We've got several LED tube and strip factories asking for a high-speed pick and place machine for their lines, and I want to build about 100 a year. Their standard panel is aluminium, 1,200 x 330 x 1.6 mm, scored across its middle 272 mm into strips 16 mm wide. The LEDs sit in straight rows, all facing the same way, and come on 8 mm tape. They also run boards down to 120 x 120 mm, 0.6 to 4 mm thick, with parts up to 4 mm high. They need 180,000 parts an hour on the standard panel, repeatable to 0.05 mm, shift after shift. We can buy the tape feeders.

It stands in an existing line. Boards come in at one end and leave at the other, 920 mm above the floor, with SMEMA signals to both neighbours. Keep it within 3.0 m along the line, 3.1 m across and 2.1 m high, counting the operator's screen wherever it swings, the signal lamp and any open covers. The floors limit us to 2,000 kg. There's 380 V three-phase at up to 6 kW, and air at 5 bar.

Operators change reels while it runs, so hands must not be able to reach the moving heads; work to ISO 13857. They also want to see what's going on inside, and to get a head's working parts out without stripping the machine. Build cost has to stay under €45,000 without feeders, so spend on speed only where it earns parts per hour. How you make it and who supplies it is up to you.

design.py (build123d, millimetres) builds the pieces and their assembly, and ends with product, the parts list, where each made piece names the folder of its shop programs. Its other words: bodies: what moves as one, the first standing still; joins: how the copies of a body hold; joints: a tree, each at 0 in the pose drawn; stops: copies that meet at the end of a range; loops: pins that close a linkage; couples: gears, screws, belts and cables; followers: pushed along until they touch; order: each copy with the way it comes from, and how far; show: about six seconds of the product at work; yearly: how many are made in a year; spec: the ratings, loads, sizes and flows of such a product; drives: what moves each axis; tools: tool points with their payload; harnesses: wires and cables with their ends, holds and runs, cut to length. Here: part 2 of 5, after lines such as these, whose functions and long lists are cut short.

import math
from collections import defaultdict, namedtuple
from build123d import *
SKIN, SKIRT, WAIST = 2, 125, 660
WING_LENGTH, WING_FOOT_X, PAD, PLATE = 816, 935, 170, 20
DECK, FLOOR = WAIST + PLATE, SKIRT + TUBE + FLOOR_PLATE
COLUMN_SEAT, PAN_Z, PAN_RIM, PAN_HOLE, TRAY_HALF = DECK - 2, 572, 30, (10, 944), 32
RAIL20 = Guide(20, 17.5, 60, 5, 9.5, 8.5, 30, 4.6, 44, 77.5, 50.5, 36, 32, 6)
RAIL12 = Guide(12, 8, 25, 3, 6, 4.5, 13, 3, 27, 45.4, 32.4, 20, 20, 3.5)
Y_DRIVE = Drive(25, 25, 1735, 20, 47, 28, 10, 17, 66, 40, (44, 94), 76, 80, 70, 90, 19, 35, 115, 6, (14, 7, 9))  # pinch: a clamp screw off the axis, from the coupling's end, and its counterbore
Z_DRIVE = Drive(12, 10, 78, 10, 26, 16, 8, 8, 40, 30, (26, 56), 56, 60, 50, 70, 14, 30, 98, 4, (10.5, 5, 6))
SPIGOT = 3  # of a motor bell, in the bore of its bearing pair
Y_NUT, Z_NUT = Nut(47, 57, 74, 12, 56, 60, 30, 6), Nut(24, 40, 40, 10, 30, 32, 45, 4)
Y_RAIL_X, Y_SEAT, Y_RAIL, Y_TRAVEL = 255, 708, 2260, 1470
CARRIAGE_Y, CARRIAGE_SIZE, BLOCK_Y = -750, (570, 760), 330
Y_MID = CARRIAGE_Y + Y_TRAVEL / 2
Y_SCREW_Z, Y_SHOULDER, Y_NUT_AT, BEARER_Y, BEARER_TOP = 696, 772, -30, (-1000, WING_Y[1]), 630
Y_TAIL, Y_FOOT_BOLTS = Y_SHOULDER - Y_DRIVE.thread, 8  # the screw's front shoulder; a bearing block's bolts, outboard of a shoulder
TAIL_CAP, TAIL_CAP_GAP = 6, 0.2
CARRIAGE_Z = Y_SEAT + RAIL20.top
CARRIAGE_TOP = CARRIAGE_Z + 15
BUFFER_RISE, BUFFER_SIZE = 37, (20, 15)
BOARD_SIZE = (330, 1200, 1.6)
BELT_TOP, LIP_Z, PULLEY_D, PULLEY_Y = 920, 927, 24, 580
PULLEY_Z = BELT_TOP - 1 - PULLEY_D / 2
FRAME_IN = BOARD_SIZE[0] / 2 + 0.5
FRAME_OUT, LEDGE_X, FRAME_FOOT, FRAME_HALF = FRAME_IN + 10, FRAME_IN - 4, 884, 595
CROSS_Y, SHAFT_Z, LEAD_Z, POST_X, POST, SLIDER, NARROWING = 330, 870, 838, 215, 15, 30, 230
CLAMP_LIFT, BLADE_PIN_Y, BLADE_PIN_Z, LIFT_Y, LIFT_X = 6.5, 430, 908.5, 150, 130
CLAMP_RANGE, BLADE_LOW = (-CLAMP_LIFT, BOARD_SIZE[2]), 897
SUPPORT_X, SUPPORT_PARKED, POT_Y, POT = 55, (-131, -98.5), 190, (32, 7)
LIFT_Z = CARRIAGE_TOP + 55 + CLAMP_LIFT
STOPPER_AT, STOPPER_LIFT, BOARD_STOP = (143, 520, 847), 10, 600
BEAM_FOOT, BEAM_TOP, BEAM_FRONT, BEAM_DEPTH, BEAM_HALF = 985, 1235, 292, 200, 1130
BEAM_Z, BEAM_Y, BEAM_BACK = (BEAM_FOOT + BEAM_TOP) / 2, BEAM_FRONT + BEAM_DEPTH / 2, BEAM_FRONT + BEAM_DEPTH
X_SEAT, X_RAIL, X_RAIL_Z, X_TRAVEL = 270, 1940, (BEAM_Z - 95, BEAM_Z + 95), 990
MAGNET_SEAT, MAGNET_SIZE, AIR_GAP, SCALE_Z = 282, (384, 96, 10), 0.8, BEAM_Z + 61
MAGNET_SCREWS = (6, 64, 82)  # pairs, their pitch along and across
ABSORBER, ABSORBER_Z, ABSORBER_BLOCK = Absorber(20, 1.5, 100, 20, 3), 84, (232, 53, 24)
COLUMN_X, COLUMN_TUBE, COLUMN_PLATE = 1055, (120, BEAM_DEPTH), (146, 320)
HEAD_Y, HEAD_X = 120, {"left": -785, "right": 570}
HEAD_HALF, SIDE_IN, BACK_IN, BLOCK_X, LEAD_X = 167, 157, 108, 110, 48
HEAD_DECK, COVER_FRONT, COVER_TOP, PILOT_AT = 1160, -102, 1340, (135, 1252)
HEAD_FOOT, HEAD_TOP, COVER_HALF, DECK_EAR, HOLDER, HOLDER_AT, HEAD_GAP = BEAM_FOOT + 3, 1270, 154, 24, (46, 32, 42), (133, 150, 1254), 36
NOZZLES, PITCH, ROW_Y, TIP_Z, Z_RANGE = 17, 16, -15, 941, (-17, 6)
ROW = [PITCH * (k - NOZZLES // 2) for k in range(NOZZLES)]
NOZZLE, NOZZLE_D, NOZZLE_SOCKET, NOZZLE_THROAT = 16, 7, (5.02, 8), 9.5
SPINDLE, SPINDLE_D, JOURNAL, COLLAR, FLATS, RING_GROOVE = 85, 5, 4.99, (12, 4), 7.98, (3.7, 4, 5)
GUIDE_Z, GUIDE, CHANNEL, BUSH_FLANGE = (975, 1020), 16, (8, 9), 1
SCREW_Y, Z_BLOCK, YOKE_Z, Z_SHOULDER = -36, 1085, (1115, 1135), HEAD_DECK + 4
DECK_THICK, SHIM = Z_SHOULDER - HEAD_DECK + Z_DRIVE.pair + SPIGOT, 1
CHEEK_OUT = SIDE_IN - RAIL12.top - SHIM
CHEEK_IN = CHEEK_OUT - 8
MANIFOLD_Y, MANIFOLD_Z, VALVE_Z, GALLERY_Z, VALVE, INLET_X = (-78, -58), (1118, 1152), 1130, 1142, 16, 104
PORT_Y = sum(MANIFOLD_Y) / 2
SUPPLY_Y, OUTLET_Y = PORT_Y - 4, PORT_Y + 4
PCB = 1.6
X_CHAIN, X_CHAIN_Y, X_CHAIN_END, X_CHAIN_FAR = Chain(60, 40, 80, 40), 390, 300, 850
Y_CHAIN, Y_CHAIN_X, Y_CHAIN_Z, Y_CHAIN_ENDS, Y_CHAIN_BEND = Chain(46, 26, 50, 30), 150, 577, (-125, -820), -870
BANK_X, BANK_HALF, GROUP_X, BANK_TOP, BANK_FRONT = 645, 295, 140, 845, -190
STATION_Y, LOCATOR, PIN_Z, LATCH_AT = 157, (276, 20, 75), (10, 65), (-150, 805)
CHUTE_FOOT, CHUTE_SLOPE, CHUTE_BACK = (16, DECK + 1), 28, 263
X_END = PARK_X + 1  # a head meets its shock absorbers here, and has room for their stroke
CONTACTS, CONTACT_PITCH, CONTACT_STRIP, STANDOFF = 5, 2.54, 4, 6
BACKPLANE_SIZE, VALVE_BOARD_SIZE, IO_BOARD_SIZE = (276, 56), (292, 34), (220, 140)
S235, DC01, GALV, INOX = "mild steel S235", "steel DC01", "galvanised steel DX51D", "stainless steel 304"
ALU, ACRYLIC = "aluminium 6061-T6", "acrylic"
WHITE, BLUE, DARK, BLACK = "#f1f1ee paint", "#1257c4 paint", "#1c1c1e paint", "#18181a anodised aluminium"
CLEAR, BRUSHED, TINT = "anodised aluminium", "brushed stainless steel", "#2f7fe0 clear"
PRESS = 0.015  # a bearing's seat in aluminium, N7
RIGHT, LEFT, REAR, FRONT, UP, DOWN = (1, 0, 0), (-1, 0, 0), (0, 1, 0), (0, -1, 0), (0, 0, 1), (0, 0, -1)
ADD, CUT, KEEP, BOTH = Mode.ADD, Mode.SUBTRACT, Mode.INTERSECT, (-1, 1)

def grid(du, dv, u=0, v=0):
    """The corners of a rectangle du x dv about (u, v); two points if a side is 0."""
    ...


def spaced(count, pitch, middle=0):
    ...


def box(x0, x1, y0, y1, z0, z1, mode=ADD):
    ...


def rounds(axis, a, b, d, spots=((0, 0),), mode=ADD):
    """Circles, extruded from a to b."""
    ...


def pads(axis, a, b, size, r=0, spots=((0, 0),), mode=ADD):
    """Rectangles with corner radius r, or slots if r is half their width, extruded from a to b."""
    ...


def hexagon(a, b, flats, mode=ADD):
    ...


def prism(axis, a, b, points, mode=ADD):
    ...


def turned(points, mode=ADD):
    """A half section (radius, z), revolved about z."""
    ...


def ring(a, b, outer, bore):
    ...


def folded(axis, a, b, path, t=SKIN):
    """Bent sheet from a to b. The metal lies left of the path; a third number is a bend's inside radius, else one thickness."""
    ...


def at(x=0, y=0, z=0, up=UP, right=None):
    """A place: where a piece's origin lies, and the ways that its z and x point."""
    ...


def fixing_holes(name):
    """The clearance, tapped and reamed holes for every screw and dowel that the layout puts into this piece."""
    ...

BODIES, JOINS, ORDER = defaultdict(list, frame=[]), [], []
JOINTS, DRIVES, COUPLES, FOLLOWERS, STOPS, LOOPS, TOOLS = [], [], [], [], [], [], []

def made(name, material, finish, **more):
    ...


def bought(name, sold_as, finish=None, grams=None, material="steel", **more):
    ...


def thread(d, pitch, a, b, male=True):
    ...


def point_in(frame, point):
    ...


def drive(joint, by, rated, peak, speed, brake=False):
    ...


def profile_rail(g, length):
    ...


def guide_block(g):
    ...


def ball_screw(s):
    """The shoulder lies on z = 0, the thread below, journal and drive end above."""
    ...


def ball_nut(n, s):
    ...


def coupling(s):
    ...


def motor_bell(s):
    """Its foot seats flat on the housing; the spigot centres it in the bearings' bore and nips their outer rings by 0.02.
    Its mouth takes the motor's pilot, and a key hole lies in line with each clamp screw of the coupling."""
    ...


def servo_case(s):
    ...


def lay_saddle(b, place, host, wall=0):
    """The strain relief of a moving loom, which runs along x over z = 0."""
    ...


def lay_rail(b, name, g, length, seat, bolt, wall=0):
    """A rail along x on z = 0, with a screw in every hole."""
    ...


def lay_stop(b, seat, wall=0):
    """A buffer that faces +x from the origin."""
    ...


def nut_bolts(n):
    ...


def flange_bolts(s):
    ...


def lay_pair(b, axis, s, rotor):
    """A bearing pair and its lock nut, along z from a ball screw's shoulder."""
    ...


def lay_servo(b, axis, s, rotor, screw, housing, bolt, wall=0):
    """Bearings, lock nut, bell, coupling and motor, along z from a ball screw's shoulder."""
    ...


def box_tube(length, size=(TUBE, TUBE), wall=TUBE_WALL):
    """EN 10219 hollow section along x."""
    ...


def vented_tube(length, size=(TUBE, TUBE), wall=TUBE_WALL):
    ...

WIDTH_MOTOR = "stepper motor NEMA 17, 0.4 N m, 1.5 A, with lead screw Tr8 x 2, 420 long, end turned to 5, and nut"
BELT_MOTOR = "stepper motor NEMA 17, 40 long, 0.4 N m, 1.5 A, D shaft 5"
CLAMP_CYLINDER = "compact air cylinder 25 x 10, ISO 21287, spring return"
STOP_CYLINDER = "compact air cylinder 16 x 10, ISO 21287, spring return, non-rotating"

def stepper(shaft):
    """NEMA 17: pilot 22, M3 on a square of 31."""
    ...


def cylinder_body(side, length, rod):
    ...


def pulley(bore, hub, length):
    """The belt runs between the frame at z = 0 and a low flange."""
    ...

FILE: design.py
@made("Cross shaft", "hardened shaft steel", "ground steel")
def make_cross_shaft():
    with BuildPart() as part:
        rounds("z", 0, FRAME_OUT + POST_X + 2 * POST, 15.96)
    return part.part


@bought("Ball bush", "linear ball bush LM16UU, 16 x 28 x 37", "ground steel", 70)
def make_ball_bush():
    with BuildPart() as part:
        ring(0, 37, 27.97, 16)
    return part.part


@bought("Width motor", WIDTH_MOTOR, "black paint", 280)
def make_width_motor():
    with BuildPart() as part:
        stepper(8)
        fixing_holes("Width motor")
    return part.part


@bought("Width screw", WIDTH_MOTOR, "stainless steel", 160)
def make_width_screw():
    with BuildPart() as part:
        end = FRAME_OUT + POST_X + 2 * POST
        rounds("z", -29.9, end - 10, 8)
        turned([(0, end - 10), (2.503, end - 10), (2.503, end - 3.5), (2, end - 3), (0, end - 3)])  # k5; it passes the nut's core of 6
    return part.part


@bought("Width nut", WIDTH_MOTOR, "brass", 14, "brass")
def make_width_nut():
    with BuildPart() as part:
        turned([(4.05, -11.5), (5.1, -11.5), (5.1, 0), (11, 0), (11, 3.5), (4.05, 3.5)])
        fixing_holes("Width nut")
    return part.part


@bought("Width bearing outer", "BEARING 625")
def make_width_bearing_outer():
    with BuildPart() as part:
        ring(0, 5, 16, 8.6)
    return part.part


@bought("Width bearing inner", "BEARING 625")
def make_width_bearing_inner():
    with BuildPart() as part:
        ring(0, 5, 8.5, 5)
    return part.part


@bought("Belt motor", BELT_MOTOR, "black paint", 280)
def make_belt_motor():
    with BuildPart() as part:
        stepper(5)
        fixing_holes("Belt motor")
    return part.part


@bought("Belt motor shaft", BELT_MOTOR, "bright steel", 8)
def make_belt_motor_shaft():
    with BuildPart() as part:
        rounds("z", -29.9, 24, 5)
        box(-3, 3, 2, 3, 9, 24, CUT)
    return part.part


@made("Drive pulley", ALU, CLEAR)
def make_drive_pulley():
    with BuildPart() as part:
        pulley(5, 16, 13)
        fixing_holes("Drive pulley")
    return part.part


@made("Idler pulley", ALU, CLEAR)
def make_idler_pulley():
    with BuildPart() as part:
        pulley(13, 22, 8)
        rounds("z", 3, 8, 16 - PRESS, mode=CUT)
    return part.part


@bought("Idler bearing outer", "BEARING 625")
def make_idler_bearing_outer():
    with BuildPart() as part:
        ring(0, 5, 16, 8.6)
    return part.part


@bought("Idler bearing inner", "BEARING 625")
def make_idler_bearing_inner():
    with BuildPart() as part:
        ring(0, 5, 8.5, 5)
    return part.part


@bought("Idler spacer", "spacer sleeve 5.3 x 8 x 3", "zinc steel", 0.7)
def make_idler_spacer():
    with BuildPart() as part:
        ring(0, 3, 8, 5.3)
    return part.part


@bought("Edge belt", "endless antistatic semi-elastic flat belt 3 x 1, 2350 long, 4 N/mm at 1 %", "green rubber", 9, "rubber")
def make_edge_belt():
    # Stretched 2 % over its pulleys, it pulls 23 N a side.
    with BuildPart() as part:
        pads("x", -1.5, 1.5, (2 * PULLEY_Y + PULLEY_D + 2, PULLEY_D + 2), PULLEY_D)
        pads("x", -1.5, 1.5, (2 * PULLEY_Y + PULLEY_D, PULLEY_D), PULLEY_D, mode=CUT)
    return part.part


@made("Lift table", S235, DARK)
def make_lift_table():
    # Pushes both clamp blades and the support rails up
    with BuildPart() as part:
        pads("z", 0, 6, (344, 520), 10)
        pads("z", 0, 6, (270, 200), 25, mode=CUT)
        fixing_holes("Lift table")
    return part.part


@made("Guide rod", "hardened shaft steel", "ground steel")
def make_guide_rod():
    # Guides the lift table
    with BuildPart() as part:
        rounds("z", 0, 82, 11.96)
        fixing_holes("Guide rod")
    return part.part


@bought("Lift bush", "flanged sintered bush 12 x 16 x 12", "bronze", 9, "bronze")
def make_lift_bush():
    with BuildPart() as part:
        turned([(6, -10), (7.6, -10), (8.015, -9.5), (8.015, 0), (11, 0), (11, 2), (6, 2)])  # s7
    return part.part


@bought("Clamp cylinder", CLAMP_CYLINDER, "aluminium", 140, "aluminium")
def make_clamp_cylinder():
    with BuildPart() as part:
        cylinder_body(39.5, 49, 10)
        fixing_holes("Clamp cylinder")
    return part.part


@bought("Clamp rod", CLAMP_CYLINDER, "chrome", 35)
def make_clamp_rod():
    with BuildPart() as part:
        rounds("z", -45, 0, 10)
        fixing_holes("Clamp rod")
    return part.part


@bought("Stopper cylinder", STOP_CYLINDER, "aluminium", 70, "aluminium")
def make_stopper_cylinder():
    with BuildPart() as part:
        cylinder_body(29, 45, 8)
        fixing_holes("Stopper cylinder")
    return part.part


@bought("Stopper rod", STOP_CYLINDER, "chrome", 18)
def make_stopper_rod():
    with BuildPart() as part:
        rounds("z", -42, 0, 8)
        fixing_holes("Stopper rod")
    return part.part


@made("Stopper bracket", S235, DARK)
def make_stopper_bracket():
    # Hangs a stopper on each frame
    with BuildPart() as part:
        folded("y", -20, 20, [(-FRAME_OUT - 4, 915), (-FRAME_OUT - 4, STOPPER_AT[2] - 4), (18 - STOPPER_AT[0], STOPPER_AT[2] - 4)], 4)
        fixing_holes("Stopper bracket")
    return part.part


@made("Stop finger", INOX, BRUSHED)
def make_stop_finger():
    # Each belt drives its side of the board against one, so that the board lies square at any width
    with BuildPart() as part:
        reach = BOARD_STOP - STOPPER_AT[1]
        prism("x", -5, 5, [(-9, 0), (reach - 8, 0), (reach + 4, 5), (reach + 4, 21.5), (reach, 21.5), (reach, 9, 2), (-9, 9)])
        fixing_holes("Stop finger")
    return part.part


@bought("LED panel", "aluminium LED tube panel 1200 x 330 x 1.6", "white paint", 1700, "aluminium", prop=True)
def make_led_panel():
    with BuildPart() as part:
        pads("z", -BOARD_SIZE[2], 0, BOARD_SIZE[:2])
        pads("z", -0.3, 0, (0.6, BOARD_SIZE[1]), 0, [(x, 0) for x in spaced(NOZZLES + 1, PITCH)], CUT)  # scored into strips
    return part.part


def lay_board_axis(b, n):
    car = b.on(place=at(y=CARRIAGE_Y)).joint("slide", "Y", (0, 0, CARRIAGE_Z), REAR, (0, Y_TRAVEL))
    spin = b.joint("hinge", "Y rotor", (0, Y_SHOULDER, Y_SCREW_Z), REAR)
    blocks, buffers = {}, {}
    for s in BOTH:
        seat = at(s * Y_RAIL_X, Y_MID, Y_SEAT, UP, (0, s, 0))
        lay_rail(b.on(place=seat), "Y rail", RAIL20, Y_RAIL, n["bar", s], 20)
        for y in (BLOCK_Y, -BLOCK_Y):
            blocks[s, y] = car.put("Y block", at(s * Y_RAIL_X, y, Y_SEAT, UP, REAR), FRONT, y + 450)
        for e in BOTH:
            reach = Y_TRAVEL / 2 + CARRIAGE_SIZE[1] / 2 + BUFFER_SIZE[1]
            buffers[e] = lay_stop(b.on(place=at(s * Y_RAIL_X, Y_MID + e * reach, Y_SEAT, UP, (0, -e, 0))), n["bar", s])

    axis, foot = at(0, Y_SHOULDER, Y_SCREW_Z, REAR), BEARER_TOP + PLATE
    unit = b.aside()
    moving = unit.on("Y", at(y=CARRIAGE_Y))
    screw, nut = unit.on("Y rotor").add("Y screw", axis), moving.add("Y nut", at(0, Y_NUT_AT, Y_SCREW_Z, REAR))
    unit.step([screw, nut])
    housing = moving.put("Y nut housing", at(0, Y_NUT_AT, Y_SCREW_Z), FRONT, 240)
    moving.screw(6, 25, [(x, Y_NUT_AT, Y_SCREW_Z + z) for x, z in nut_bolts(Y_NUT)], REAR, [(nut, Y_NUT.thick)], housing)
    fixed = unit.put("Y bearing block", at(0, Y_SHOULDER, Y_SCREW_Z), REAR, 90)
    n["Y motor"] = motor = lay_servo(unit.on(place=axis), "Y", Y_DRIVE, spin.body, screw, fixed, 100)
    tail, end = unit.put("Y bearing block", at(0, Y_TAIL, Y_SCREW_Z, UP, LEFT), FRONT), unit.on(place=at(0, Y_TAIL, Y_SCREW_Z, FRONT))
    lay_pair(end, "Y", Y_DRIVE, spin.body)
    cap = end.put("Y tail cap", at(0, 0, Y_DRIVE.pair + SPIGOT + TAIL_CAP_GAP, DOWN))
    end.screw(Y_DRIVE.bolt, 25, flange_bolts(Y_DRIVE), UP, [(cap, TAIL_CAP_GAP + TAIL_CAP)], tail)
    b.take("Y drive", unit, UP, 120)
    # Each block is lined up with the nut run close to it. The front one is bolted down with its lock nut eased; run home, this stretches the screw against its warming.
    for block, y, bearer in ((tail, Y_TAIL - Y_FOOT_BOLTS, BEARER_Y[0]), (fixed, Y_SHOULDER + Y_FOOT_BOLTS, BEARER_Y[1])):
        b.screw(8, 40, [(x, y, foot) for x in (-59, 59)], UP, [(block, 25)], n["pad", bearer], wall=PLATE)
    COUPLES.append({"follows": spin.body, "drive": "Y", "ratio": -360 / Y_DRIVE.lead, "between": [screw, nut], "unit": True})
    drive("Y", motor, 540, 1600, 500)

    top = car.aside()
    n["carriage"] = plate = top.put("Carriage plate", at(z=CARRIAGE_Z))
    lay_conveyor(top, n)
    n["Y chain block"] = top.put("Y chain block", at(Y_CHAIN_X, Y_CHAIN_ENDS[1] - CARRIAGE_Y - 15, CARRIAGE_Z), DOWN)
    top.screw(5, 25, [(Y_CHAIN_X + x, Y_CHAIN_ENDS[1] - CARRIAGE_Y + 2, CARRIAGE_Z) for x in (-14, 14)], DOWN, [(n["Y chain block"], 35)], plate, sunk=22, wall=15)
    n["Y saddle"] = lay_saddle(top, at(Y_CHAIN_X, Y_CHAIN_ENDS[1] - CARRIAGE_Y + 28, CARRIAGE_Z - 35, DOWN, FRONT), n["Y chain block"])
    car.take("carriage", top, UP, 120)
    for (s, y), block in blocks.items():
        car.screw(5, 20, [(u, v, CARRIAGE_Z) for u, v in grid(RAIL20.across, RAIL20.along, s * Y_RAIL_X, y)], UP, [(plate, 15)], block)
    car.screw(8, 30, [(x, y, CARRIAGE_Z) for x, y in grid(70, 0, 0, Y_NUT_AT - 30)], UP, [(plate, 15)], housing)
    STOPS.extend({"joint": "Y", "at": end, "between": [plate, buffers[e]]} for e, end in zip(BOTH, (0, Y_TRAVEL)))
    TOOLS.append({"on": plate, "at": (0, CARRIAGE_Y, LIP_Z), "payload_kg": 5.4})


def lay_conveyor(b, n):
    plate = n["carriage"]
    lift = b.joint("slide", "clamp", (0, LIFT_Y, LIFT_Z), UP, CLAMP_RANGE)
    n["clamp cylinders"] = []
    for y in (-LIFT_Y, LIFT_Y):
        pair = [b.add("Clamp cylinder", at(0, y, CARRIAGE_TOP)), lift.add("Clamp rod", at(0, y, LIFT_Z))]
        b.step(pair)
        b.screw(4, 60, [(u, v, CARRIAGE_TOP) for u, v in grid(26, 26, 0, y)], UP, [(pair[0], 49)], plate, wall=15)
        n["clamp cylinders"].append(pair)
    for x, y in grid(2 * LIFT_X, 2 * LIFT_Y):
        b.screw(6, 25, [(x, y, CARRIAGE_TOP)], DOWN, [(plate, 15)], b.put("Guide rod", at(x, y, CARRIAGE_TOP)))
    table = lift.put("Lift table", at(z=LIFT_Z))
    for x, y in grid(2 * LIFT_X, 2 * LIFT_Y):
        lift.bore(table, "ream", 16, 6, (x, y, LIFT_Z + 6), DOWN)
        lift.put("Lift bush", at(x, y, LIFT_Z + 6), press=table)
    for y, (_, rod) in zip((-LIFT_Y, LIFT_Y), n["clamp cylinders"]):
        lift.screw(6, 16, [(0, y, LIFT_Z)], UP, [(table, 6)], rod, "Button")
    drive("clamp", n["clamp cylinders"][1], 300, 450, 25)

    width = b.joint("slide", "width", (FRAME_OUT, CROSS_Y, SHAFT_Z), RIGHT, (-NARROWING, 0))
    carriers, n["width motors"] = {-1: [], 1: []}, []
    for end, y in (("front", -CROSS_Y), ("rear", CROSS_Y)):
        spin = b.joint("hinge", f"width screw {end}", (-FRAME_OUT, y, LEAD_Z), RIGHT)
        posts = [b.put("Motor post", at(-FRAME_OUT - POST, y)), b.put("Bearing post", at(POST_X, y))]
        middles = (-FRAME_OUT - POST / 2, POST_X + POST / 2)
        for post, x in zip(posts, middles):
            b.screw(6, 20, [(x, y + v, CARRIAGE_TOP) for v in (-18, 18)], DOWN, [(plate, 15)], post, sunk=7)
        nut_x, unit = FRAME_OUT + SLIDER, width.aside()
        slider = unit.put("Width slider", at(FRAME_OUT, y))
        bush = unit.put("Ball bush", at(FRAME_OUT, y, SHAFT_Z, RIGHT), RIGHT, glue=slider)  # retaining compound: a press would pinch its balls
        nut = unit.put("Width nut", at(nut_x, y, LEAD_Z, RIGHT), RIGHT)
        unit.screw(3, 10, [(nut_x, y + v, LEAD_Z) for v in (-8, 8)], RIGHT, [(nut, 3.5)], slider)
        b.take(f"{end} slider", unit, UP, 100)
        collar = b.put("Stop collar", at(FRAME_OUT - NARROWING, y, SHAFT_Z, LEFT))
        JOINS.append([collar, b.put("Cross shaft", at(-FRAME_OUT - POST, y, SHAFT_Z, RIGHT), RIGHT, 430), "clamp"])
        for post, x in zip(posts, middles):
            b.bore(post, "tap", 5, 23, (x, y - 30, SHAFT_Z), REAR)
            b.put("Set screw M5x10", at(x, y - 17.98, SHAFT_Z, FRONT), FRONT, 25)
        face = at(-FRAME_OUT - POST, y, LEAD_Z, RIGHT, (0, -y / CROSS_Y, 0))
        motor = [b.add("Width motor", face), spin.add("Width screw", face)]
        b.step(motor, LEFT, 430)
        b.screw(3, 16, [(-FRAME_OUT - POST, u, v) for u, v in grid(31, 31, y, LEAD_Z)], RIGHT, [(posts[0], POST)], motor[0], sunk=3)
        rings = [b.add("Width bearing outer", at(POST_X + 5, y, LEAD_Z, RIGHT)), spin.add("Width bearing inner", at(POST_X + 5, y, LEAD_Z, RIGHT))]
        b.step(rings, RIGHT, 20)
        JOINS.extend([[rings[0], posts[1], "press"], [rings[1], motor[1], "press"]])
        COUPLES.append({"follows": spin.body, "drive": "width", "ratio": -180, "between": [motor[1], nut], "unit": True})
        carriers[-1].append(posts[0])
        carriers[1].append(slider)
        n["width motors"].append(motor[0])
    drive("width", motor, 230, 370, 20)
    STOPS.append({"joint": "width", "at": -NARROWING, "between": [bush, collar]})

    for s, side, name in ((-1, b, "fixed"), (1, width, "moving")):
        unit = side.aside()
        n["frame", s], n["blade", s] = lay_frame(unit, n, s, name, table)
        side.take(f"{name} frame", unit, UP, 150)
        for y, carrier in zip((-CROSS_Y, CROSS_Y), carriers[s]):
            grip = SLIDER if s > 0 else POST
            side.screw(5, grip + 10, [(s * FRAME_OUT, y + v, 905) for v in (-18, 18)], (s, 0, 0), [(carrier, grip)], n["frame", s], wall=14)
        lay_stopper(side, n, s, f"{name} stopper")

    first = {}
    for s, side, parked in zip(BOTH, HEAD_X, SUPPORT_PARKED):
        name, x, z = f"{side} support", s * SUPPORT_X, LIFT_Z + 6 + POT[1]
        unit = lift.joint("slide", name, (x, 0, z), LEFT, (0, x - parked), loose=True, **first).aside()
        first = {"after": {name: x - parked}}
        rail = unit.put("Support rail", at(x))
        for y in (-POT_Y, POT_Y):
            unit.bore(rail, "tap", 4, 10, (x, y, z), UP)
            unit.bore(rail, "core", 3.3, 12, (x, y, z), UP)
            unit.put("Pot magnet", at(x, y, z), DOWN, 12)
        b.take(name, unit, UP, 120)


def lay_stopper(b, n, s, name):
    x, y, z = s * STOPPER_AT[0], *STOPPER_AT[1:]
    rod_top, outward = z + 49.5 + STOPPER_LIFT, (s, 0, 0)
    finger = b.joint("slide", name, (x, y, z), UP, (-STOPPER_LIFT, 0))
    bracket = b.put("Stopper bracket", at(0, y, 0, UP, (-s, 0, 0)), outward, 80)
    b.screw(4, 12, [(s * FRAME_OUT, y + v, 906) for v in (-11, 11)], outward, [(bracket, 4)], n["frame", s], wall=14)
    n["stopper", s] = pair = [b.add("Stopper cylinder", at(x, y, z)), finger.add("Stopper rod", at(x, y, rod_top))]
    b.step(pair, UP, 90)
    b.screw(3, 50, [(u, v, z) for u, v in grid(18, 18, x, y)], UP, [(pair[0], 45)], bracket, wall=4)  # tightened with both fingers against a square
    finger.screw(4, 16, [(x, y, rod_top)], UP, [(finger.put("Stop finger", at(x, y, rod_top)), 9)], pair[1], "Button")
    drive(name, pair, 55, 85, 100)


def lay_frame(b, n, s, name, table):
    """A conveyor side with its belt, motor, blade and lip."""
    inward, outward = (-s, 0, 0), (s, 0, 0)
    frame = b.put(f"{name.title()} frame")
    spin = b.joint("hinge", f"{name} belt", (s * FRAME_IN, PULLEY_Y, PULLEY_Z), LEFT)
    face = at(s * FRAME_OUT, PULLEY_Y, PULLEY_Z, inward, FRONT)
    motor = [b.add("Belt motor", face), spin.add("Belt motor shaft", face)]
    b.step(motor, outward)
    b.screw(3, 10, [(s * FRAME_OUT, u, v) for u, v in grid(31, 31, PULLEY_Y, PULLEY_Z)], inward, [(frame, 10)], motor[0], sunk=4)
    hub = spin.on(place=at(s * FRAME_IN, PULLEY_Y, PULLEY_Z, inward, FRONT))
    driver = hub.put("Drive pulley", travel=20)
    hub.bore(driver, "tap", 3, 6.5, (0, 8, 9), FRONT)
    hub.put("Set screw M3x5", at(0, 7, 9, REAR), REAR, 10)
    idle = b.joint("hinge", f"{name} idler", (s * FRAME_IN, -PULLEY_Y, PULLEY_Z), LEFT)
    axle = b.on(place=at(s * FRAME_IN, -PULLEY_Y, PULLEY_Z, inward))
    spacer, idler = axle.put("Idler spacer"), axle.on(idle.body).put("Idler pulley")
    rings = [axle.on(idle.body).add("Idler bearing outer", at(z=3)), axle.add("Idler bearing inner", at(z=3))]
    axle.step(rings)
    JOINS.append([rings[0], idler, "press"])
    axle.screw(5, 16, [(0, 0, 0)], UP, [(spacer, 3), (rings[1], 5)], frame, wall=10)
    belt = b.add("Edge belt", at(s * (FRAME_IN - 2), 0, PULLEY_Z))
    b.step([belt], inward, 20)
    COUPLES.append({"follows": idle.body, "drive": spin.body, "between": [idler, driver], "belt": belt})
    drive(spin.body, motor, 0.3, 0.4, 2880)
    rise = b.joint("slide", f"{name} blade", (s * LEDGE_X, 0, BLADE_PIN_Z), UP, CLAMP_RANGE)
    blade = rise.put("Clamp blade", at(s * (LEDGE_X - 1.15)), inward, 20)
    for y in (-BLADE_PIN_Y, BLADE_PIN_Y):
        b.bore(frame, "tap", 4, 14, (s * LEDGE_X, y, BLADE_PIN_Z), outward)
        b.put("Blade screw", at(s * LEDGE_X, y, BLADE_PIN_Z, inward), inward, 15)
    FOLLOWERS.append({"joint": rise.body, "between": [blade, table], "toward": -1})
    lip = b.put("Board lip", at(0, 0, LIP_Z, UP, outward))
    b.screw(3, 8, [(s * (FRAME_OUT - 5), y, LIP_Z) for y in spaced(6, 218)], UP, [(lip, 2)], frame, "Button")
    n["belt motor", s] = motor[0]
    return frame, blade


# ---------------------------------------------------------------- bridge
X_GUIDE = "profile rail 20, 1940 long, with four preloaded sealed carriages, 17.8 kN"
X_MOTOR = "iron-core linear servo motor, 400 N, 1100 N peak, 4.4 A, with thermal switch"
X_SCALE = "absolute linear encoder, 1 micron, steel tape and read heads"


@made("Column tube", S235, DARK)
def make_column_tube():
    # Stands inside a pillar
    with BuildPart() as part:
        vented_tube(BEAM_FOOT - COLUMN_SEAT - 3 * PLATE, COLUMN_TUBE, 8)
    return part.part


@made("Column foot", S235, DARK)
def make_column_foot():
    # Under each column and each end of the beam
    with BuildPart() as part:
        pads("z", 0, PLATE, COLUMN_PLATE, 8)
        fixing_holes("Column foot")
    return part.part


@made("Column cap", S235, DARK)
def make_column_cap():
    # The beam is bolted and dowelled to it
    with BuildPart() as part:
        pads("z", 0, PLATE, COLUMN_PLATE, 8)
        fixing_holes("Column cap")
    return part.part


@made("Beam tube", S235, DARK)
def make_beam_tube():
    with BuildPart() as part:
        box_tube(2 * BEAM_HALF, (BEAM_DEPTH, BEAM_TOP - BEAM_FOOT), 10)
        fixing_holes("Beam tube")
    return part.part


@made("Beam face", S235, DARK)
def make_beam_face():
    # Both rail seats and the magnet channel are milled in one set-up, after welding.
    with BuildPart() as part:
        land, shoulder = X_SEAT - 3 - BEAM_FRONT, X_RAIL_Z[1] - BEAM_Z - RAIL20.w / 2
        pads("y", X_SEAT - BEAM_FRONT, 0, (2000, 236))
        pads("y", land, 0, (X_RAIL - 20, 2 * shoulder))
        pads("y", land, MAGNET_SEAT - BEAM_FRONT, (2000, MAGNET_SIZE[1] + 8), mode=CUT)
        rounds("y", land, 0, 6.6, [spot for x in spaced(7, 300) for spot in grid(0, 140, x)], CUT)  # held down by these for milling, and plug-welded
        fixing_holes("Beam face")
    return part.part


@bought("X rail", X_GUIDE, "ground steel", 4290)
def make_x_rail():
    with BuildPart() as part:
        profile_rail(RAIL20, X_RAIL)
    return part.part


@bought("X block", X_GUIDE, "ground steel", 300)
def make_x_block():
    with BuildPart() as part:
        guide_block(RAIL20)
        fixing_holes("X block")
    return part.part


@bought("Magnet track", X_MOTOR, "blackened steel", 2500)
def make_magnet_track():
    # Screwed down every 64 along both edges, it lifts 0.05 of the 0.8 air gap under the coil's pull of 3.3 kN.
    with BuildPart() as part:
        pads("z", 0, 5, MAGNET_SIZE[:2])
        pads("z", 5, MAGNET_SIZE[2], (28, 68), 0, [(x, 0) for x in spaced(12, 32)])
        fixing_holes("Magnet track")
    return part.part


@bought("X coil", X_MOTOR, "black plastic", 3600)
def make_x_coil():
    # A 20 kg head at 25 m/s2, one round trip in 1.2 s, asks 380 N rms.
    with BuildPart() as part:
        pads("z", 0, MAGNET_SEAT - MAGNET_SIZE[2] - AIR_GAP - X_SEAT + RAIL20.top, (250, 90), 3)
        pads("z", 0, 16, (26, 30), 3, [(LEAD_X, -55)])  # cable outlet
        fixing_holes("X coil")
    return part.part


@bought("Scale tape", X_SCALE, "stainless steel", 45)
def make_scale_tape():
    with BuildPart() as part:
        pads("z", 0, 0.5, (X_RAIL - 60, 10))
    return part.part


@bought("Read head", X_SCALE, "grey paint", 30)
def make_read_head():
    with BuildPart() as part:
        pads("z", 0, RAIL20.top - 4.3, (36, 16), 2)
        fixing_holes("Read head")
    return part.part


@bought("Shock absorber", "hydraulic shock absorber M20 x 1.5, stroke 20, 60 J, to 4 m/s", "blackened steel", 190, threads=thread(ABSORBER.d, ABSORBER.pitch, 0, 8 - ABSORBER.body))
def make_shock_absorber():
    with BuildPart() as part:
        rounds("z", 8 - ABSORBER.body, 0, ABSORBER.d)
        hexagon(-ABSORBER.body, 8 - ABSORBER.body, 14)
        rounds("z", 0, ABSORBER.stroke, 6)
        rounds("z", ABSORBER.stroke, ABSORBER.stroke + ABSORBER.button, 12)
    return part.part


@bought("Absorber nut", "thin lock nut M20 x 1.5, 26 across flats", "zinc steel", 12, threads=thread(ABSORBER.d, ABSORBER.pitch, 0, 6, False))
def make_absorber_nut():
    with BuildPart() as part:
        hexagon(0, 6, 26)
        rounds("z", 0, 6, ABSORBER.d, mode=CUT)
    return part.part


@made("Absorber block", ALU, BLACK)
def make_absorber_block():
    # Its two absorbers take 120 J: a head at 3 m/s brings 90, and its motor's peak force 22 more
    with BuildPart() as part:
        wide, high, thick = ABSORBER_BLOCK
        pads("z", -thick, 0, (wide, high), 0, [(0, high / 2 - BUFFER_RISE)])
        fixing_holes("Absorber block")
    return part.part


def lay_absorber(b, holder, thick, proud=0):
    """A shock absorber that faces +z, locked in a holder whose face lies on z = 0."""
    b.bore(holder, "tap", ABSORBER.d, thick, (0, 0, 0), DOWN)
    absorber = b.put("Shock absorber", at(z=proud), UP, ABSORBER.body + 5)
    b.put("Absorber nut", at(0, 0, -thick, DOWN), DOWN, ABSORBER.body + 5 - thick - proud)
    return absorber


def lay_bridge(b, n):
    """The beam is bolted on and squared to the Y rails; the dowel holes then get their last cut through both plates together"""
    bolts, dowels, caps = grid(110, 270), grid(0, 270), {}
    for s in BOTH:
        column = b.on(place=at(s * COLUMN_X, BEAM_Y))
        unit = column.aside()
        foot = unit.put("Column foot", at(z=COLUMN_SEAT))
        n["column", s] = unit.put("Column tube", at(0, 0, (COLUMN_SEAT + BEAM_FOOT - PLATE) / 2, FRONT, UP), weld=foot)
        caps[s] = unit.put("Column cap", at(z=BEAM_FOOT - 2 * PLATE), weld=n["column", s])
        column.take(f"column {s + 2}", unit)
        column.screw(12, 30, [(x, y, COLUMN_SEAT) for x, y in bolts], UP, [(foot, PLATE)], n["deck", s], sunk=7, wall=COLUMN_SEAT - WAIST)
        column.dowel(8, 32, [(x, y, COLUMN_SEAT) for x, y in dowels], UP, n["deck", s], (foot, PLATE), COLUMN_SEAT - WAIST)
    unit = b.aside()
    n["beam"] = unit.put("Beam tube", at(0, BEAM_Y, BEAM_Z))
    face = unit.put("Beam face", at(0, BEAM_FRONT, BEAM_Z), FRONT, weld=n["beam"])
    feet = unit.row("Column foot", [at(s * COLUMN_X, BEAM_Y, BEAM_FOOT - PLATE) for s in BOTH], DOWN, weld=n["beam"])
    b.take("beam", unit)
    for s, foot in zip(BOTH, feet):
        column = b.on(place=at(s * COLUMN_X, BEAM_Y))
        column.screw(12, 30, [(x, y, BEAM_FOOT - PLATE) for x, y in bolts], UP, [(foot, PLATE)], caps[s], sunk=7, wall=PLATE)
        column.dowel(8, 32, [(x, y, BEAM_FOOT - PLATE) for x, y in dowels], UP, caps[s], (foot, PLATE), PLATE)
    for z in X_RAIL_Z:
        lay_rail(b.on(place=at(0, X_SEAT, z, FRONT)), "X rail", RAIL20, X_RAIL, face, 20)
    b.put("Scale tape", at(0, X_SEAT - 3, SCALE_Z, FRONT), FRONT, glue=face)  # self-adhesive
    tracks, (pairs, pitch, between) = {}, MAGNET_SCREWS
    for k in range(-2, 3):
        x = k * MAGNET_SIZE[0]
        tracks[k] = b.put("Magnet track", at(x, MAGNET_SEAT, BEAM_Z, FRONT), FRONT)
        b.screw(4, 12, [(u, MAGNET_SEAT, v) for u in spaced(pairs, pitch, x) for v in spaced(2, between, BEAM_Z)], FRONT, [(tracks[k], 5)], face, wall=BEAM_FRONT - MAGNET_SEAT)
    for s, side in zip(BOTH, HEAD_X):
        head = lay_slide(b.on(place=at(HEAD_X[side], HEAD_Y)), n, s, side)
        drive(head.body, [tracks[round(HEAD_X[side] / MAGNET_SIZE[0])], n["coil", s]], 400, 1100, 3000)
        lay_head(head, n, s, side)
        end = b.on(place=at(s * (X_END + HEAD_HALF + ABSORBER.stroke + ABSORBER.button), X_SEAT - BUFFER_RISE, BEAM_Z, (-s, 0, 0), (0, 0, -s)))
        unit, (_, high, thick) = end.aside(), ABSORBER_BLOCK
        block = unit.put("Absorber block")
        absorbers = [lay_absorber(unit.on(place=at(e * ABSORBER_Z)), block, thick) for e in BOTH]
        end.take(f"{side} end stop", unit, REAR)
        end.screw(8, 65, [(e * ABSORBER_Z + u, -BUFFER_RISE, -thick / 2) for e in BOTH for u in (-22, 22)], REAR, [(block, high)], face)
        STOPS.append({"joint": head.body, "at": s * X_END - HEAD_X[side], "between": [n["back", s], absorbers[0]]})


# ---------------------------------------------------------------- heads
Z_GUIDE = "profile rail and carriage miniature 12, long, 120 long, 3.72 kN"
Z_SCREW = "ball screw and nut 12 x 10, thread 78 long, 3.9 kN"
Z_PAIR = "angular contact bearing pair 7000 DB 2RS, 10 x 26 x 16"
Z_SERVO = "AC servo motor 200 W, 0.64 N m, 60 flange, brake, 17-bit absolute encoder"
BACK_OUT = X_SEAT - RAIL20.top - HEAD_Y
SHELF_Z = BEAM_TOP + 2 * X_CHAIN.r
Z_STOP = (-12, 1060)
SEAT_Z = GUIDE_Z[0] + GUIDE - CHANNEL[1]
SPRING_LENGTH = GUIDE_Z[1] - BUSH_FLANGE - SEAT_Z - COLLAR[1]

@made("Head plate", ALU, BLACK)
def make_head_plate():
    # Bolted to four X blocks and the coil.
    with BuildPart() as part:
        pads("y", BACK_IN, BACK_OUT, (2 * HEAD_HALF, HEAD_TOP - HEAD_FOOT), 6, [(0, (HEAD_TOP + HEAD_FOOT) / 2)])
        pads("y", BACK_IN, BACK_OUT, (130, 50), 12, [(0, 1030)], CUT)
        fixing_holes("Head plate")
    return part.part


@made("Absorber holder", ALU, BLACK)
def make_absorber_holder():
    # The heads meet on two absorbers, nose to nose: 120 J, against 45 from a head that hits the other at 3 m/s.
    # With both pushed home, 7 mm are left beside the mark camera
    with BuildPart() as part:
        pads("z", -HOLDER[2] / 2, HOLDER[2] / 2, HOLDER[:2], 0, [(BACK_OUT + HOLDER[0] / 2 - HOLDER_AT[1], 0)])
        fixing_holes("Absorber holder")
    return part.part


@made("Head side", ALU, BLACK)
def make_head_side():
    # Carries one rail of each module.
    with BuildPart() as part:
        prism("x", -5, 5, [(-58, 1030, 8), (60, 1030, 30), (BACK_IN, 1000), (BACK_IN, HEAD_DECK), (-58, HEAD_DECK)])
        fixing_holes("Head side")
    return part.part


@made("Head deck", ALU, BLACK)
def make_head_deck():
    # Holds the bearings and motors of both Z screws. With its four screws and the four stop screws out, it lifts off
    # with motors and modules hanging on it, and the rear valves lie open
    with BuildPart() as part:
        quarter = [(HEAD_HALF, DECK_EAR), (COVER_HALF - SKIN, DECK_EAR, 5), (COVER_HALF - SKIN, 48), (42, 48, 8), (42, 68, 6)]
        half = quarter + [(-p[0], *p[1:]) for p in quarter[::-1]]
        prism("z", 0, DECK_THICK, half + [(-p[0], -p[1], *p[2:]) for p in half])
        rounds("z", Z_SHOULDER - HEAD_DECK, DECK_THICK, Z_DRIVE.bearing, grid(0, 2 * SCREW_Y), CUT)
        rounds("z", 0, DECK_THICK, Z_DRIVE.bearing - 5, grid(0, 2 * SCREW_Y), CUT)
        pads("z", 0, DECK_THICK, (85, 60), 12, grid(195, 0), CUT)
        fixing_holes("Head deck")
    return part.part


@made("Head cover", "aluminium 5052-H32", DARK)
def make_head_cover():
    # Its sides are set in, to clear the hood's gas spring when the head runs into its end stop
    with BuildPart() as part:
        out = COVER_HALF
        folded("y", COVER_FRONT + 4.5, 60, [(out, HEAD_DECK + 2), (out, COVER_TOP), (-out, COVER_TOP), (-out, HEAD_DECK + 2)])
        folded("x", 4.5 - out, out - 4.5, [(0, COVER_TOP), (COVER_FRONT, COVER_TOP), (COVER_FRONT, HEAD_DECK + 20)])
        box(2 - HEAD_HALF, HEAD_HALF - 2, COVER_FRONT, COVER_FRONT + SKIN, HEAD_DECK + 20, COVER_TOP - 9)
        box(-out, out, -DECK_EAR - 6, DECK_EAR + 6, HEAD_DECK, HEAD_DECK + DECK_THICK + 1, CUT)
        rounds("y", COVER_FRONT, COVER_FRONT + SKIN, 8.2, grid(2 * PILOT_AT[0], 0, 0, PILOT_AT[1]), CUT)
        fixing_holes("Head cover")
    return part.part


@made("Chain mast", S235, DARK)
def make_chain_mast():
    # Takes the moving end of a head's chain.
    with BuildPart() as part:
        folded("x", -40, 40, [(X_CHAIN_Y - HEAD_Y + 50, SHELF_Z), (BACK_OUT, SHELF_Z), (BACK_OUT, BEAM_TOP + 3)], 3)
        fixing_holes("Chain mast")
    return part.part


@made("Module cheek", ALU, BLACK)
def make_module_cheek():
    # End of a nozzle module; its dowel holes, reamed in one set-up, line up the guide bars. The slot is its hard stop.
    with BuildPart() as part:
        prism("x", -4, 4, [(-3, GUIDE_Z[0]), (-3, YOKE_Z[1]), (MANIFOLD_Y[1], YOKE_Z[1]), (MANIFOLD_Y[1], 1060, 6), (-27, 1035, 10), (-27, GUIDE_Z[0])])
        pads("x", -4, 4, (9, 8 + Z_RANGE[1] - Z_RANGE[0]), 4.5, [(Z_STOP[0], Z_STOP[1] - sum(Z_RANGE) / 2)], CUT)
        fixing_holes("Module cheek")
    return part.part


@made("Z shim", INOX, BRUSHED)
def make_z_shim():
    # Ground at assembly, so that each module spans its two facing guides within 0.01
    with BuildPart() as part:
        pads("z", 0, SHIM, (32, 30), 2)
        fixing_holes("Z shim")
    return part.part


@made("Guide bar", ALU, BLACK)
def make_guide_bar():
    # All 17 seats are reamed in one set-up with the channel, which holds each collar's flats to 0.13 degrees over the whole of its give.
    with BuildPart() as part:
        pads("z", 0, GUIDE, (2 * CHEEK_IN, 24))
        pads("z", GUIDE - CHANNEL[1], GUIDE, (2 * CHEEK_IN, CHANNEL[0]), mode=CUT)
        with Locations(*[at(x, 0, 0, DOWN) for x in ROW]):
            CounterSinkHole(SPINDLE_D / 2 + 1, SPINDLE_D / 2 + 1.3, GUIDE, 90)
        fixing_holes("Guide bar")
    return part.part


@bought("Spindle bush", "flanged sintered bush 5 x 7 x 7, bore H6 when pressed in", "bronze", 1, "bronze")
def make_spindle_bush():
    with BuildPart() as part:
        r, top = SPINDLE_D / 2, GUIDE - CHANNEL[1]
        turned([(r + 0.3, -BUSH_FLANGE), (r + 2.5, -BUSH_FLANGE), (r + 2.5, 0), (r + 1.015, 0), (r + 1.015, top - 0.5), (r + 0.8, top), (r + 0.3, top), (r, top - 0.3), (r, 0.3 - BUSH_FLANGE)])
    return part.part


@made("Spindle", "stainless steel 420", "ground steel")
def make_spindle():
    # Hollow; its top is tapped M3 for the hose's barb fitting, and the nozzle is pushed over the O-ring at its foot.
    with BuildPart() as part:
        r, seat, (root, low, high) = JOURNAL / 2, SEAT_Z - TIP_Z - NOZZLE, RING_GROOVE
        turned([(1.25, 0), (r - 0.3, 0), (r, 0.3), (r, low), (root / 2, low), (root / 2, high), (r, high), (r, seat), (COLLAR[0] / 2, seat), (COLLAR[0] / 2, seat + COLLAR[1]),
                (r, seat + COLLAR[1]), (r, SPINDLE - 0.3), (r - 0.3, SPINDLE), (1.25, SPINDLE)])
        pads("z", 0, SPINDLE, (2 * COLLAR[0], FLATS), mode=KEEP)
        fixing_holes("Spindle")
    return part.part


@made("Nozzle", "stainless steel 420", "stainless steel")
def make_nozzle():
    # Hard at its tip. It seats on the spindle's end, and pulls off by hand with about 2 N; the Z stroke asks 0.2 N.
    # On a board under 268 wide, those that would stand over a lip are left off: a bare spindle stays 13 above the lip's screws.
    with BuildPart() as part:
        r, socket, top = NOZZLE_D / 2, NOZZLE_SOCKET[0] / 2, NOZZLE + NOZZLE_SOCKET[1]
        turned([(0.5, 0), (1, 0), (1, 4), (1.6, 5), (1.6, 8), (r, 10), (r, top - 0.2), (r - 0.2, top), (socket + 0.3, top), (socket, top - 0.8), (socket, NOZZLE),
                (1, NOZZLE), (1, NOZZLE_THROAT), (0.5, NOZZLE_THROAT - 0.3)])
    return part.part


@bought("Nozzle ring", "O-ring 3.5 x 0.8, NBR 70", "black rubber", 0.01, "rubber NBR")
def make_nozzle_ring():
    # Stretched 6 % in its groove, and squeezed 17 % by the nozzle.
    with BuildPart() as part:
        ring(-0.32, 0.32, RING_GROOVE[0] + 1.6, RING_GROOVE[0])
    return part.part


@bought("Spindle spring", "compression spring 0.5 x 6.5 x 44, 18 coils, EN 10270-3", "stainless steel")
def make_spindle_spring():
    # Presses with 1.5 N, and lets a nozzle give up to 8 mm when its part lands.
    with BuildPart() as part:
        ring(0, SPRING_LENGTH, 6.5, 5.5)
    return part.part


@made("Module yoke", ALU, BLACK)
def make_module_yoke():
    # The ball nut lifts the module by it
    with BuildPart() as part:
        pads("z", *YOKE_Z, (2 * CHEEK_IN, 42))
        rounds("z", *YOKE_Z, Z_NUT.d, mode=CUT)
        pads("z", *YOKE_Z, (84, 26), 8, grid(146, 0), CUT)
        fixing_holes("Module yoke")
    return part.part


@made("Manifold", ALU, CLEAR)
def make_manifold():
    # Each valve bore has its three ports in a row: vacuum 6 deep, from the gallery, by a drilling that is plugged below;
    # the spindle's hose 14 deep; the vent at its open end. Lands of 3.9 and more lie between them.
    with BuildPart() as part:
        box(-CHEEK_OUT, CHEEK_OUT, *MANIFOLD_Y, *MANIFOLD_Z)
        rounds("x", -CHEEK_OUT, CHEEK_OUT, 12.5, [(PORT_Y, GALLERY_Z)], CUT)
        with Locations(*[at(x, MANIFOLD_Y[0], VALVE_Z, FRONT) for x in ROW]):
            CounterSinkHole(4, 4.5, MANIFOLD_Y[1] - MANIFOLD_Y[0], 90)
        rounds("z", MANIFOLD_Z[0], GALLERY_Z, 2.5, [(x, SUPPLY_Y) for x in ROW], CUT)
        rounds("z", MANIFOLD_Z[0], VALVE_Z, 4.2, [(x, OUTLET_Y) for x in ROW], CUT)
        fixing_holes("Manifold")
    return part.part


@bought("Port plug", "screw plug M3 x 3, sealant-coated", "zinc steel", 0.15, threads=thread(3, 0.5, 0, -3))
def make_port_plug():
    with BuildPart() as part:
        rounds("z", -3, 0, 3)
        hexagon(-1.5, 0, 1.5, CUT)
    return part.part


@bought("Gallery plug", "screw plug DIN 906 M14 x 1.5, sealant-coated", "zinc steel", 9, threads=thread(14, 1.5, 0, -10))
def make_gallery_plug():
    with BuildPart() as part:
        rounds("z", -10, 0, 14)
        hexagon(-5, 0, 7, CUT)
    return part.part


@bought("Inlet plug", "sealing screw plug M6 x 4, with collar", "zinc steel", 2, threads=thread(6, 1, 0, -4))
def make_inlet_plug():
    with BuildPart() as part:
        turned([(0, -4), (3, -4), (3, 0), (4.5, 0), (4.5, 2.5), (0, 2.5)])
        hexagon(0, 2.5, 3, CUT)
    return part.part


@bought("Vacuum valve", "3/2 cartridge solenoid valve 11 mm, 24 V 0.5 W, plug-in with its own O-rings, solder pins", "stainless steel", 12)
def make_vacuum_valve():
    # A waist lies at each of the manifold's two side ports, with a sealing land before, between and behind them.
    # Its board keeps it in; switched off, as drawn, it vents the nozzle through its far end.
    with BuildPart() as part:
        ports = [MANIFOLD_Y[0] - y for y in (OUTLET_Y, SUPPLY_Y)]
        waists = [p for z in ports for p in ((3.98, z - 2), (3, z - 2), (3, z + 2), (3.98, z + 2))]
        turned([(0, -20), (3.5, -20), (3.98, -19.5), *waists, (3.98, 0), (5.5, 0), (5.5, VALVE), (0, VALVE)])
        pads("y", -4, 4, (1.2, 1.5), 0, [(0, z) for z in ports], CUT)
        rounds("z", -20, ports[0] + 1, 2, mode=CUT)
        rounds("z", VALVE, VALVE + 3, 0.8, grid(5.08, 0))
    return part.part


@bought("Valve board spacer", "aluminium spacer 3.2 x 6 x 16", "aluminium", 1, "aluminium")
def make_valve_board_spacer():
    with BuildPart() as part:
        ring(0, VALVE, 6, 3.2)
    return part.part


@made("Valve board", "FR4", "green")
def make_valve_board():
    # Switches a module's 17 valves, with a lamp for each.
    with BuildPart() as part:
        pads("z", 0, PCB, VALVE_BOARD_SIZE, 2)
        rounds("z", 0, PCB, 1, [spot for x in ROW for spot in grid(5.08, 0, x)], CUT)
        fixing_holes("Valve board")
    return part.part


@bought("Z rail", Z_GUIDE, "ground steel", 78)
def make_z_rail():
    with BuildPart() as part:
        profile_rail(RAIL12, 120)
    return part.part


@bought("Z block", Z_GUIDE, "ground steel", 54)
def make_z_block():
    with BuildPart() as part:
        guide_block(RAIL12)
        fixing_holes("Z block")
    return part.part


@bought("Z screw", Z_SCREW, "bright steel", 88, threads=thread(10, 1, Z_DRIVE.pair, Z_DRIVE.pair + Z_DRIVE.lock + 1))
def make_z_screw():
    with BuildPart() as part:
        ball_screw(Z_DRIVE)
    return part.part


@bought("Z nut", Z_SCREW, "grey steel", 140)
def make_z_nut():
    with BuildPart() as part:
        ball_nut(Z_NUT, Z_DRIVE)
        fixing_holes("Z nut")
    return part.part


@bought("Z bearing outer", Z_PAIR, "ground steel", 26)
def make_z_bearing_outer():
    with BuildPart() as part:
        ring(0, Z_DRIVE.pair, Z_DRIVE.bearing, 16.1)
    return part.part


@bought("Z bearing inner", Z_PAIR, "ground steel", 12)
def make_z_bearing_inner():
    with BuildPart() as part:
        ring(0, Z_DRIVE.pair, 16, Z_DRIVE.journal)
    return part.part


@bought("Z lock nut", "bearing lock nut M10 x 1", "blackened steel", 8, threads=thread(10, 1, 0, Z_DRIVE.lock, False))
def make_z_lock_nut():
    with BuildPart() as part:
        ring(0, Z_DRIVE.lock, 16, Z_DRIVE.journal)
        pads("z", 0, Z_DRIVE.lock, (2, 16), 0, grid(16, 0), CUT)
    return part.part


@bought("Z coupling", "double disc coupling 30 x 30, clamp hubs 8 and 14, 3 N m", "aluminium", 42, "aluminium")
def make_z_coupling():
    with BuildPart() as part:
        coupling(Z_DRIVE)
    return part.part


@bought("Z servo", Z_SERVO, "black paint", 1030)
def make_z_servo():
    with BuildPart() as part:
        servo_case(Z_DRIVE)
        fixing_holes("Z servo")
    return part.part


@bought("Z servo shaft", Z_SERVO, "bright steel", 120)
def make_z_servo_shaft():
    with BuildPart() as part:
        rounds("z", -Z_DRIVE.reach, Z_DRIVE.body - 25.1, Z_DRIVE.shaft)
    return part.part


@made("Z motor bell", ALU, CLEAR)
def make_z_motor_bell():
    # Between the head's deck and a Z motor
    with BuildPart() as part:
        motor_bell(Z_DRIVE)
        fixing_holes("Z motor bell")
    return part.part


def lay_slide(b, n, s, side):
    """A head's plate on its blocks, with coil, read head, sides and chain mast. It is built on a pair of short assembly rails, and run off these
    onto the end of the beam: the blocks hold the air gap before the coil meets the first magnet."""
    far = s * X_END - HEAD_X[side]
    head = b.joint("slide", f"X {side}", (0, BACK_OUT, BEAM_Z), RIGHT, sorted((far, far - s * X_TRAVEL)))
    unit = head.aside()
    n["back", s] = back = unit.put("Head plate")
    for x, z in grid(2 * BLOCK_X, X_RAIL_Z[1] - X_RAIL_Z[0], 0, BEAM_Z):
        block = unit.put("X block", at(x, X_SEAT - HEAD_Y, z, FRONT), REAR)
        unit.screw(5, 12, [(u, BACK_OUT, v) for u, v in grid(RAIL20.along, RAIL20.across, x, z)], FRONT, [(back, 12)], block, sunk=5.5)
    n["coil", s] = coil = unit.put("X coil", at(0, BACK_OUT, BEAM_Z, REAR), REAR)
    unit.screw(5, 16, [(x, BACK_OUT, z) for x, z in grid(190, 50, 0, BEAM_Z) + grid(0, 50, 0, BEAM_Z)], FRONT, [(back, 12)], coil, sunk=5.5)
    n["reader", s] = unit.put("Read head", at(-LEAD_X, BACK_OUT, SCALE_Z, REAR), REAR)
    unit.screw(3, 12, [(x, BACK_OUT, SCALE_Z) for x in spaced(2, 24, -LEAD_X)], FRONT, [(back, 12)], n["reader", s], sunk=5)
    for e, d in zip(BOTH, (14, 22)):  # for the plugs of read head and coil
        unit.bore(back, "clear", d, 12, (e * LEAD_X, BACK_IN, SCALE_Z), REAR)
    n["sides", s] = sides = {}
    for e in BOTH:
        sides[e] = unit.put("Head side", at(e * (SIDE_IN + 5)), FRONT)
        unit.screw(5, 25, [(e * (SIDE_IN + 5), BACK_IN, z) for z in (1045, 1095, 1145)], REAR, [(back, 12)], sides[e])
        for y in (SCREW_Y, -SCREW_Y):
            lay_rail(unit.on(place=at(e * SIDE_IN, y, Z_BLOCK + 10, (-e, 0, 0), UP)), "Z rail", RAIL12, 120, sides[e], 10, wall=10)
    x, y, z = HOLDER_AT
    holder = unit.put("Absorber holder", at(-s * x, y, z, (-s, 0, 0)), REAR)
    unit.screw(6, 16, [(u, BACK_OUT, v) for u, v in grid(26, 16, -s * x, z)], FRONT, [(back, 12)], holder, sunk=6.5)
    lay_absorber(unit.on(place=at(-s * (x + HOLDER[2] / 2), y, z, (-s, 0, 0))), holder, HOLDER[2], HEAD_HALF + HEAD_GAP / 2 - ABSORBER.button - x - HOLDER[2] / 2)
    if s > 0:
        n["mark camera"] = unit.put("Camera", at(-HEAD_HALF - 14.5, 0, HEAD_DECK - 10, DOWN, LEFT), LEFT)
        unit.screw(3, 10, [(-HEAD_HALF, 0, HEAD_DECK - v) for v in (20, 42)], RIGHT, [(sides[-1], 10)], n["mark camera"], sunk=4)
    n["mast", s] = unit.put("Chain mast", way=REAR)
    unit.screw(5, 12, [(x, BACK_OUT, z) for x, z in grid(50, 14, 0, BEAM_TOP + 19)], REAR, [(n["mast", s], 3)], back, wall=12)
    n["saddles", s] = [lay_saddle(unit, at(-s * 25, X_CHAIN_Y - HEAD_Y, SHELF_Z, UP, (s, 0, 0)), n["mast", s], 3), lay_saddle(unit, at(-s * 120, BACK_IN + 6, HEAD_TOP, UP, FRONT), back)]
    head.take(f"{side} head", unit, (s, 0, 0), BEAM_HALF + HEAD_HALF + 30 - s * HEAD_X[side])
    return head


def lay_head(head, n, s, side):
    sides, turns = n["sides", s], {"rear": at(right=LEFT), "front": at()}
    screws = {row: lay_module(head.on(place=turns[row]), n, f"Z {side} {row}", {e: sides[e * way] for e in BOTH}, s * way) for row, way in zip(turns, BOTH)}
    n["head deck", s] = deck = head.put("Head deck", at(z=HEAD_DECK))
    for e in BOTH:
        head.screw(5, 35, [(e * (SIDE_IN + 5), y, HEAD_DECK) for y in (-16, 16)], UP, [(deck, DECK_THICK)], sides[e])
    for row, turn in turns.items():
        name = f"Z {side} {row}"
        axis = head.on(place=at(0, SCREW_Y if row == "front" else -SCREW_Y, Z_SHOULDER, UP, (-s, 0, 0)))
        motor = lay_servo(axis, "Z", Z_DRIVE, f"{name} rotor", screws[row], deck, 70)
        n["Z motor", name] = motor[0]
        drive(name, motor, 360, 1080, 500, brake=True)


def lay_module(b, n, name, sides, spare):
    """A row of 17 spindles with its valves; the rear module is the front one turned half round."""
    lift = b.joint("slide", name, (0, SCREW_Y, Z_BLOCK), UP, Z_RANGE)
    spin = b.joint("hinge", f"{name} rotor", (0, SCREW_Y, Z_SHOULDER), UP)
    unit, upper = lift.aside(), lift.aside()
    bars = []
    for bench, z in zip((unit, upper), GUIDE_Z):
        bars.append(bench.put("Guide bar", at(0, ROW_Y, z)))
        bench.row("Spindle bush", [at(x, ROW_Y, z) for x in ROW], DOWN, 10, press=bars[-1])
    n["spindles", name] = spindles = unit.row("Spindle", [at(x, ROW_Y, TIP_Z + NOZZLE) for x in ROW], UP, 35)
    unit.row("Spindle spring", [at(x, ROW_Y, SEAT_Z + COLLAR[1]) for x in ROW])
    unit.take(f"{name} upper bar", upper, UP, 30)
    unit.bore(spindles[0], "tap", 3, 6, (ROW[0], ROW_Y, TIP_Z + NOZZLE + SPINDLE), DOWN)
    seals = unit.row("Nozzle ring", [at(x, ROW_Y, TIP_Z + NOZZLE + sum(RING_GROOVE[1:]) / 2) for x in ROW], DOWN, 10)
    nozzles = unit.row("Nozzle", [at(x, ROW_Y, TIP_Z) for x in ROW], DOWN, 12)
    JOINS.extend([seal, other, "press"] for seal, *others in zip(seals, spindles, nozzles) for other in others)
    cheeks, yoke = {}, None
    for e in BOTH:
        end, out = lift.aside(), (e, 0, 0)
        cheeks[e] = end.put("Module cheek", at(e * (CHEEK_IN + 4)))
        shim = end.put("Z shim", at(e * CHEEK_OUT, SCREW_Y, Z_BLOCK, out, UP), out, 20)
        block = end.put("Z block", at(e * SIDE_IN, SCREW_Y, Z_BLOCK, (-e, 0, 0), UP), out, 20)  # its balls are caged
        end.screw(3, 12, [(e * (CHEEK_OUT + SHIM), y, z) for y, z in grid(RAIL12.across, RAIL12.along, SCREW_Y, Z_BLOCK)], (-e, 0, 0), [(shim, SHIM), (cheeks[e], 8)], block)
        unit.take(f"{name} cheek {e + 2}", end, out, 20)
        yoke = yoke or unit.put("Module yoke", at(y=SCREW_Y))
        for bar, z in zip(bars, GUIDE_Z):
            unit.dowel(3, 12, [(e * CHEEK_IN, ROW_Y + 8 * v, z + GUIDE / 2 - 3.5 * v) for v in BOTH], out, bar, (cheeks[e], 8), 7)
            unit.screw(3, 16, [(e * CHEEK_IN, ROW_Y + 8 * v, z + GUIDE / 2 + 3.5 * v) for v in BOTH], out, [(cheeks[e], 8)], bar)
        unit.screw(4, 16, [(e * CHEEK_IN, SCREW_Y + v, YOKE_Z[0] + 10) for v in (-4, 14)], out, [(cheeks[e], 8)], yoke)
    n["manifold", name] = manifold = unit.put("Manifold", way=FRONT)
    for e in BOTH:
        unit.screw(3, 25, [(e * (CHEEK_IN + 4), MANIFOLD_Y[1], VALVE_Z - 8)], FRONT, [(manifold, 20)], cheeks[e])
        unit.bore(manifold, "tap", 14, 12.5, (e * CHEEK_OUT, PORT_Y, GALLERY_Z), (-e, 0, 0))
        unit.put("Gallery plug", at(e * CHEEK_OUT, PORT_Y, GALLERY_Z, (e, 0, 0)), (e, 0, 0), 10)
    for x in ROW:
        unit.bore(manifold, "tap", 5, 5, (x, OUTLET_Y, MANIFOLD_Z[0]), UP)
        unit.bore(manifold, "tap", 3, 4, (x, SUPPLY_Y, MANIFOLD_Z[0]), UP)
    unit.row("Port plug", [at(x, SUPPLY_Y, MANIFOLD_Z[0], DOWN) for x in ROW], DOWN, 6)
    unit.bore(manifold, "tap", 6, 5.5, (spare * INLET_X, PORT_Y, MANIFOLD_Z[1]), DOWN)
    unit.put("Inlet plug", at(spare * INLET_X, PORT_Y, MANIFOLD_Z[1]), UP, 10)
    valves = unit.row("Vacuum valve", [at(x, MANIFOLD_Y[0], VALVE_Z, FRONT) for x in ROW], FRONT, 25)
    spacers = unit.row("Valve board spacer", [at(e * (CHEEK_IN + 4), MANIFOLD_Y[0], VALVE_Z, FRONT) for e in BOTH], FRONT, 20)
    n["valve board", name] = board = unit.put("Valve board", at(0, MANIFOLD_Y[0] - VALVE, VALVE_Z, FRONT), FRONT, 10, solder=valves)
    for e, spacer in zip(BOTH, spacers):
        unit.screw(3, 45, [(e * (CHEEK_IN + 4), MANIFOLD_Y[1], VALVE_Z)], FRONT, [(manifold, 20), (spacer, VALVE), (board, PCB)], cheeks[e])
    lift.take(name, unit, UP, 240)
    for e in BOTH:
        pin, = b.screw(8, 30, [(e * HEAD_HALF, *Z_STOP)], (e, 0, 0), [], sides[e], "Button", wall=10)
    STOPS.extend({"joint": name, "at": end, "between": [cheeks[1], pin]} for end in Z_RANGE)
    screw, nut = spin.add("Z screw", at(0, SCREW_Y, Z_SHOULDER)), lift.add("Z nut", at(0, SCREW_Y, YOKE_Z[1]))
    b.step([screw, nut], UP, 80)
    lift.screw(4, 20, [(x, SCREW_Y + y, YOKE_Z[1]) for x, y in nut_bolts(Z_NUT)], UP, [(nut, Z_NUT.thick)], yoke)
    COUPLES.append({"follows": spin.body, "drive": name, "ratio": -360 / Z_DRIVE.lead, "between": [screw, nut], "unit": True})
    TOOLS.append({"on": nozzles[NOZZLES // 2], "at": point_in(b.frame, (0, ROW_Y, TIP_Z)), "payload_kg": 0.02})
    return screw


# ---------------------------------------------------------------- feeder banks
CHUTE = at(0, *CHUTE_FOOT) * Rotation(CHUTE_SLOPE, 0, 0)


def latch_hanger(thick):
    prism("x", -thick / 2, thick / 2, [(-20, BANK_TOP - PLATE), (-20, LATCH_AT[1] - 16, 10), (20, LATCH_AT[1] - 16, 10), (20, BANK_TOP - PLATE)])


@made("Bank upright", ALU, BLACK)
def make_bank_upright():
    with BuildPart() as part:
        half = [(100, 0), (100, 20), (72, 20, 6), (72, BANK_TOP - PLATE - DECK)]
        prism("x", -10, 10, half + [(-p[0], *p[1:]) for p in half[::-1]])
        fixing_holes("Bank upright")
    return part.part


@made("Bank plate", ALU, CLEAR)
def make_bank_plate():
    # A slot at each of the 34 stations takes a feeder's keel.
    with BuildPart() as part:
        pads("z", -PLATE, 0, (2 * BANK_HALF, 392), 5, [(0, BANK_FRONT + 196)])
        pads("z", -5, 0, (7, 160), 3.5, [(g * GROUP_X + x, BANK_FRONT) for g in BOTH for x in ROW], CUT)
        fixing_holes("Bank plate")
    return part.part


@made("Locating block", ALU, CLEAR)
def make_locating_block():
    # Two countersunk pin holes and a contact window for each of 17 feeders; hard anodised against the pins' wear.
    with BuildPart() as part:
        box(-LOCATOR[0] / 2, LOCATOR[0] / 2, 0, LOCATOR[1], 0, LOCATOR[2])
        with Locations(*[at(x, 0, z, FRONT) for x in ROW for z in PIN_Z]):
            CounterSinkHole(4, 5, LOCATOR[1], 90)
        pads("y", 0, LOCATOR[1], (10, 32), 5, [(x, LOCATOR[2] / 2) for x in ROW], CUT)
        fixing_holes("Locating block")
    return part.part


@made("Backplane", "FR4", "green")
def make_backplane():
    # Power, bus and a station code for each of 17 feeders, on strips of gold-plated target contacts
    with BuildPart() as part:
        pads("z", 0, PCB, BACKPLANE_SIZE, 2)
        fixing_holes("Backplane")
    return part.part


@bought("Board spacer", "nylon spacer 3.2 x 6 x 6", "white plastic", 0.2, "PA6")
def make_board_spacer():
    with BuildPart() as part:
        ring(0, STANDOFF, 6, 3.2)
    return part.part


@made("Latch bar", INOX, BRUSHED)
def make_latch_bar():
    # The feeders' latches hook under it.
    with BuildPart() as part:
        rounds("z", 0, 2 * BANK_HALF - 30, 16)
        fixing_holes("Latch bar")
    return part.part
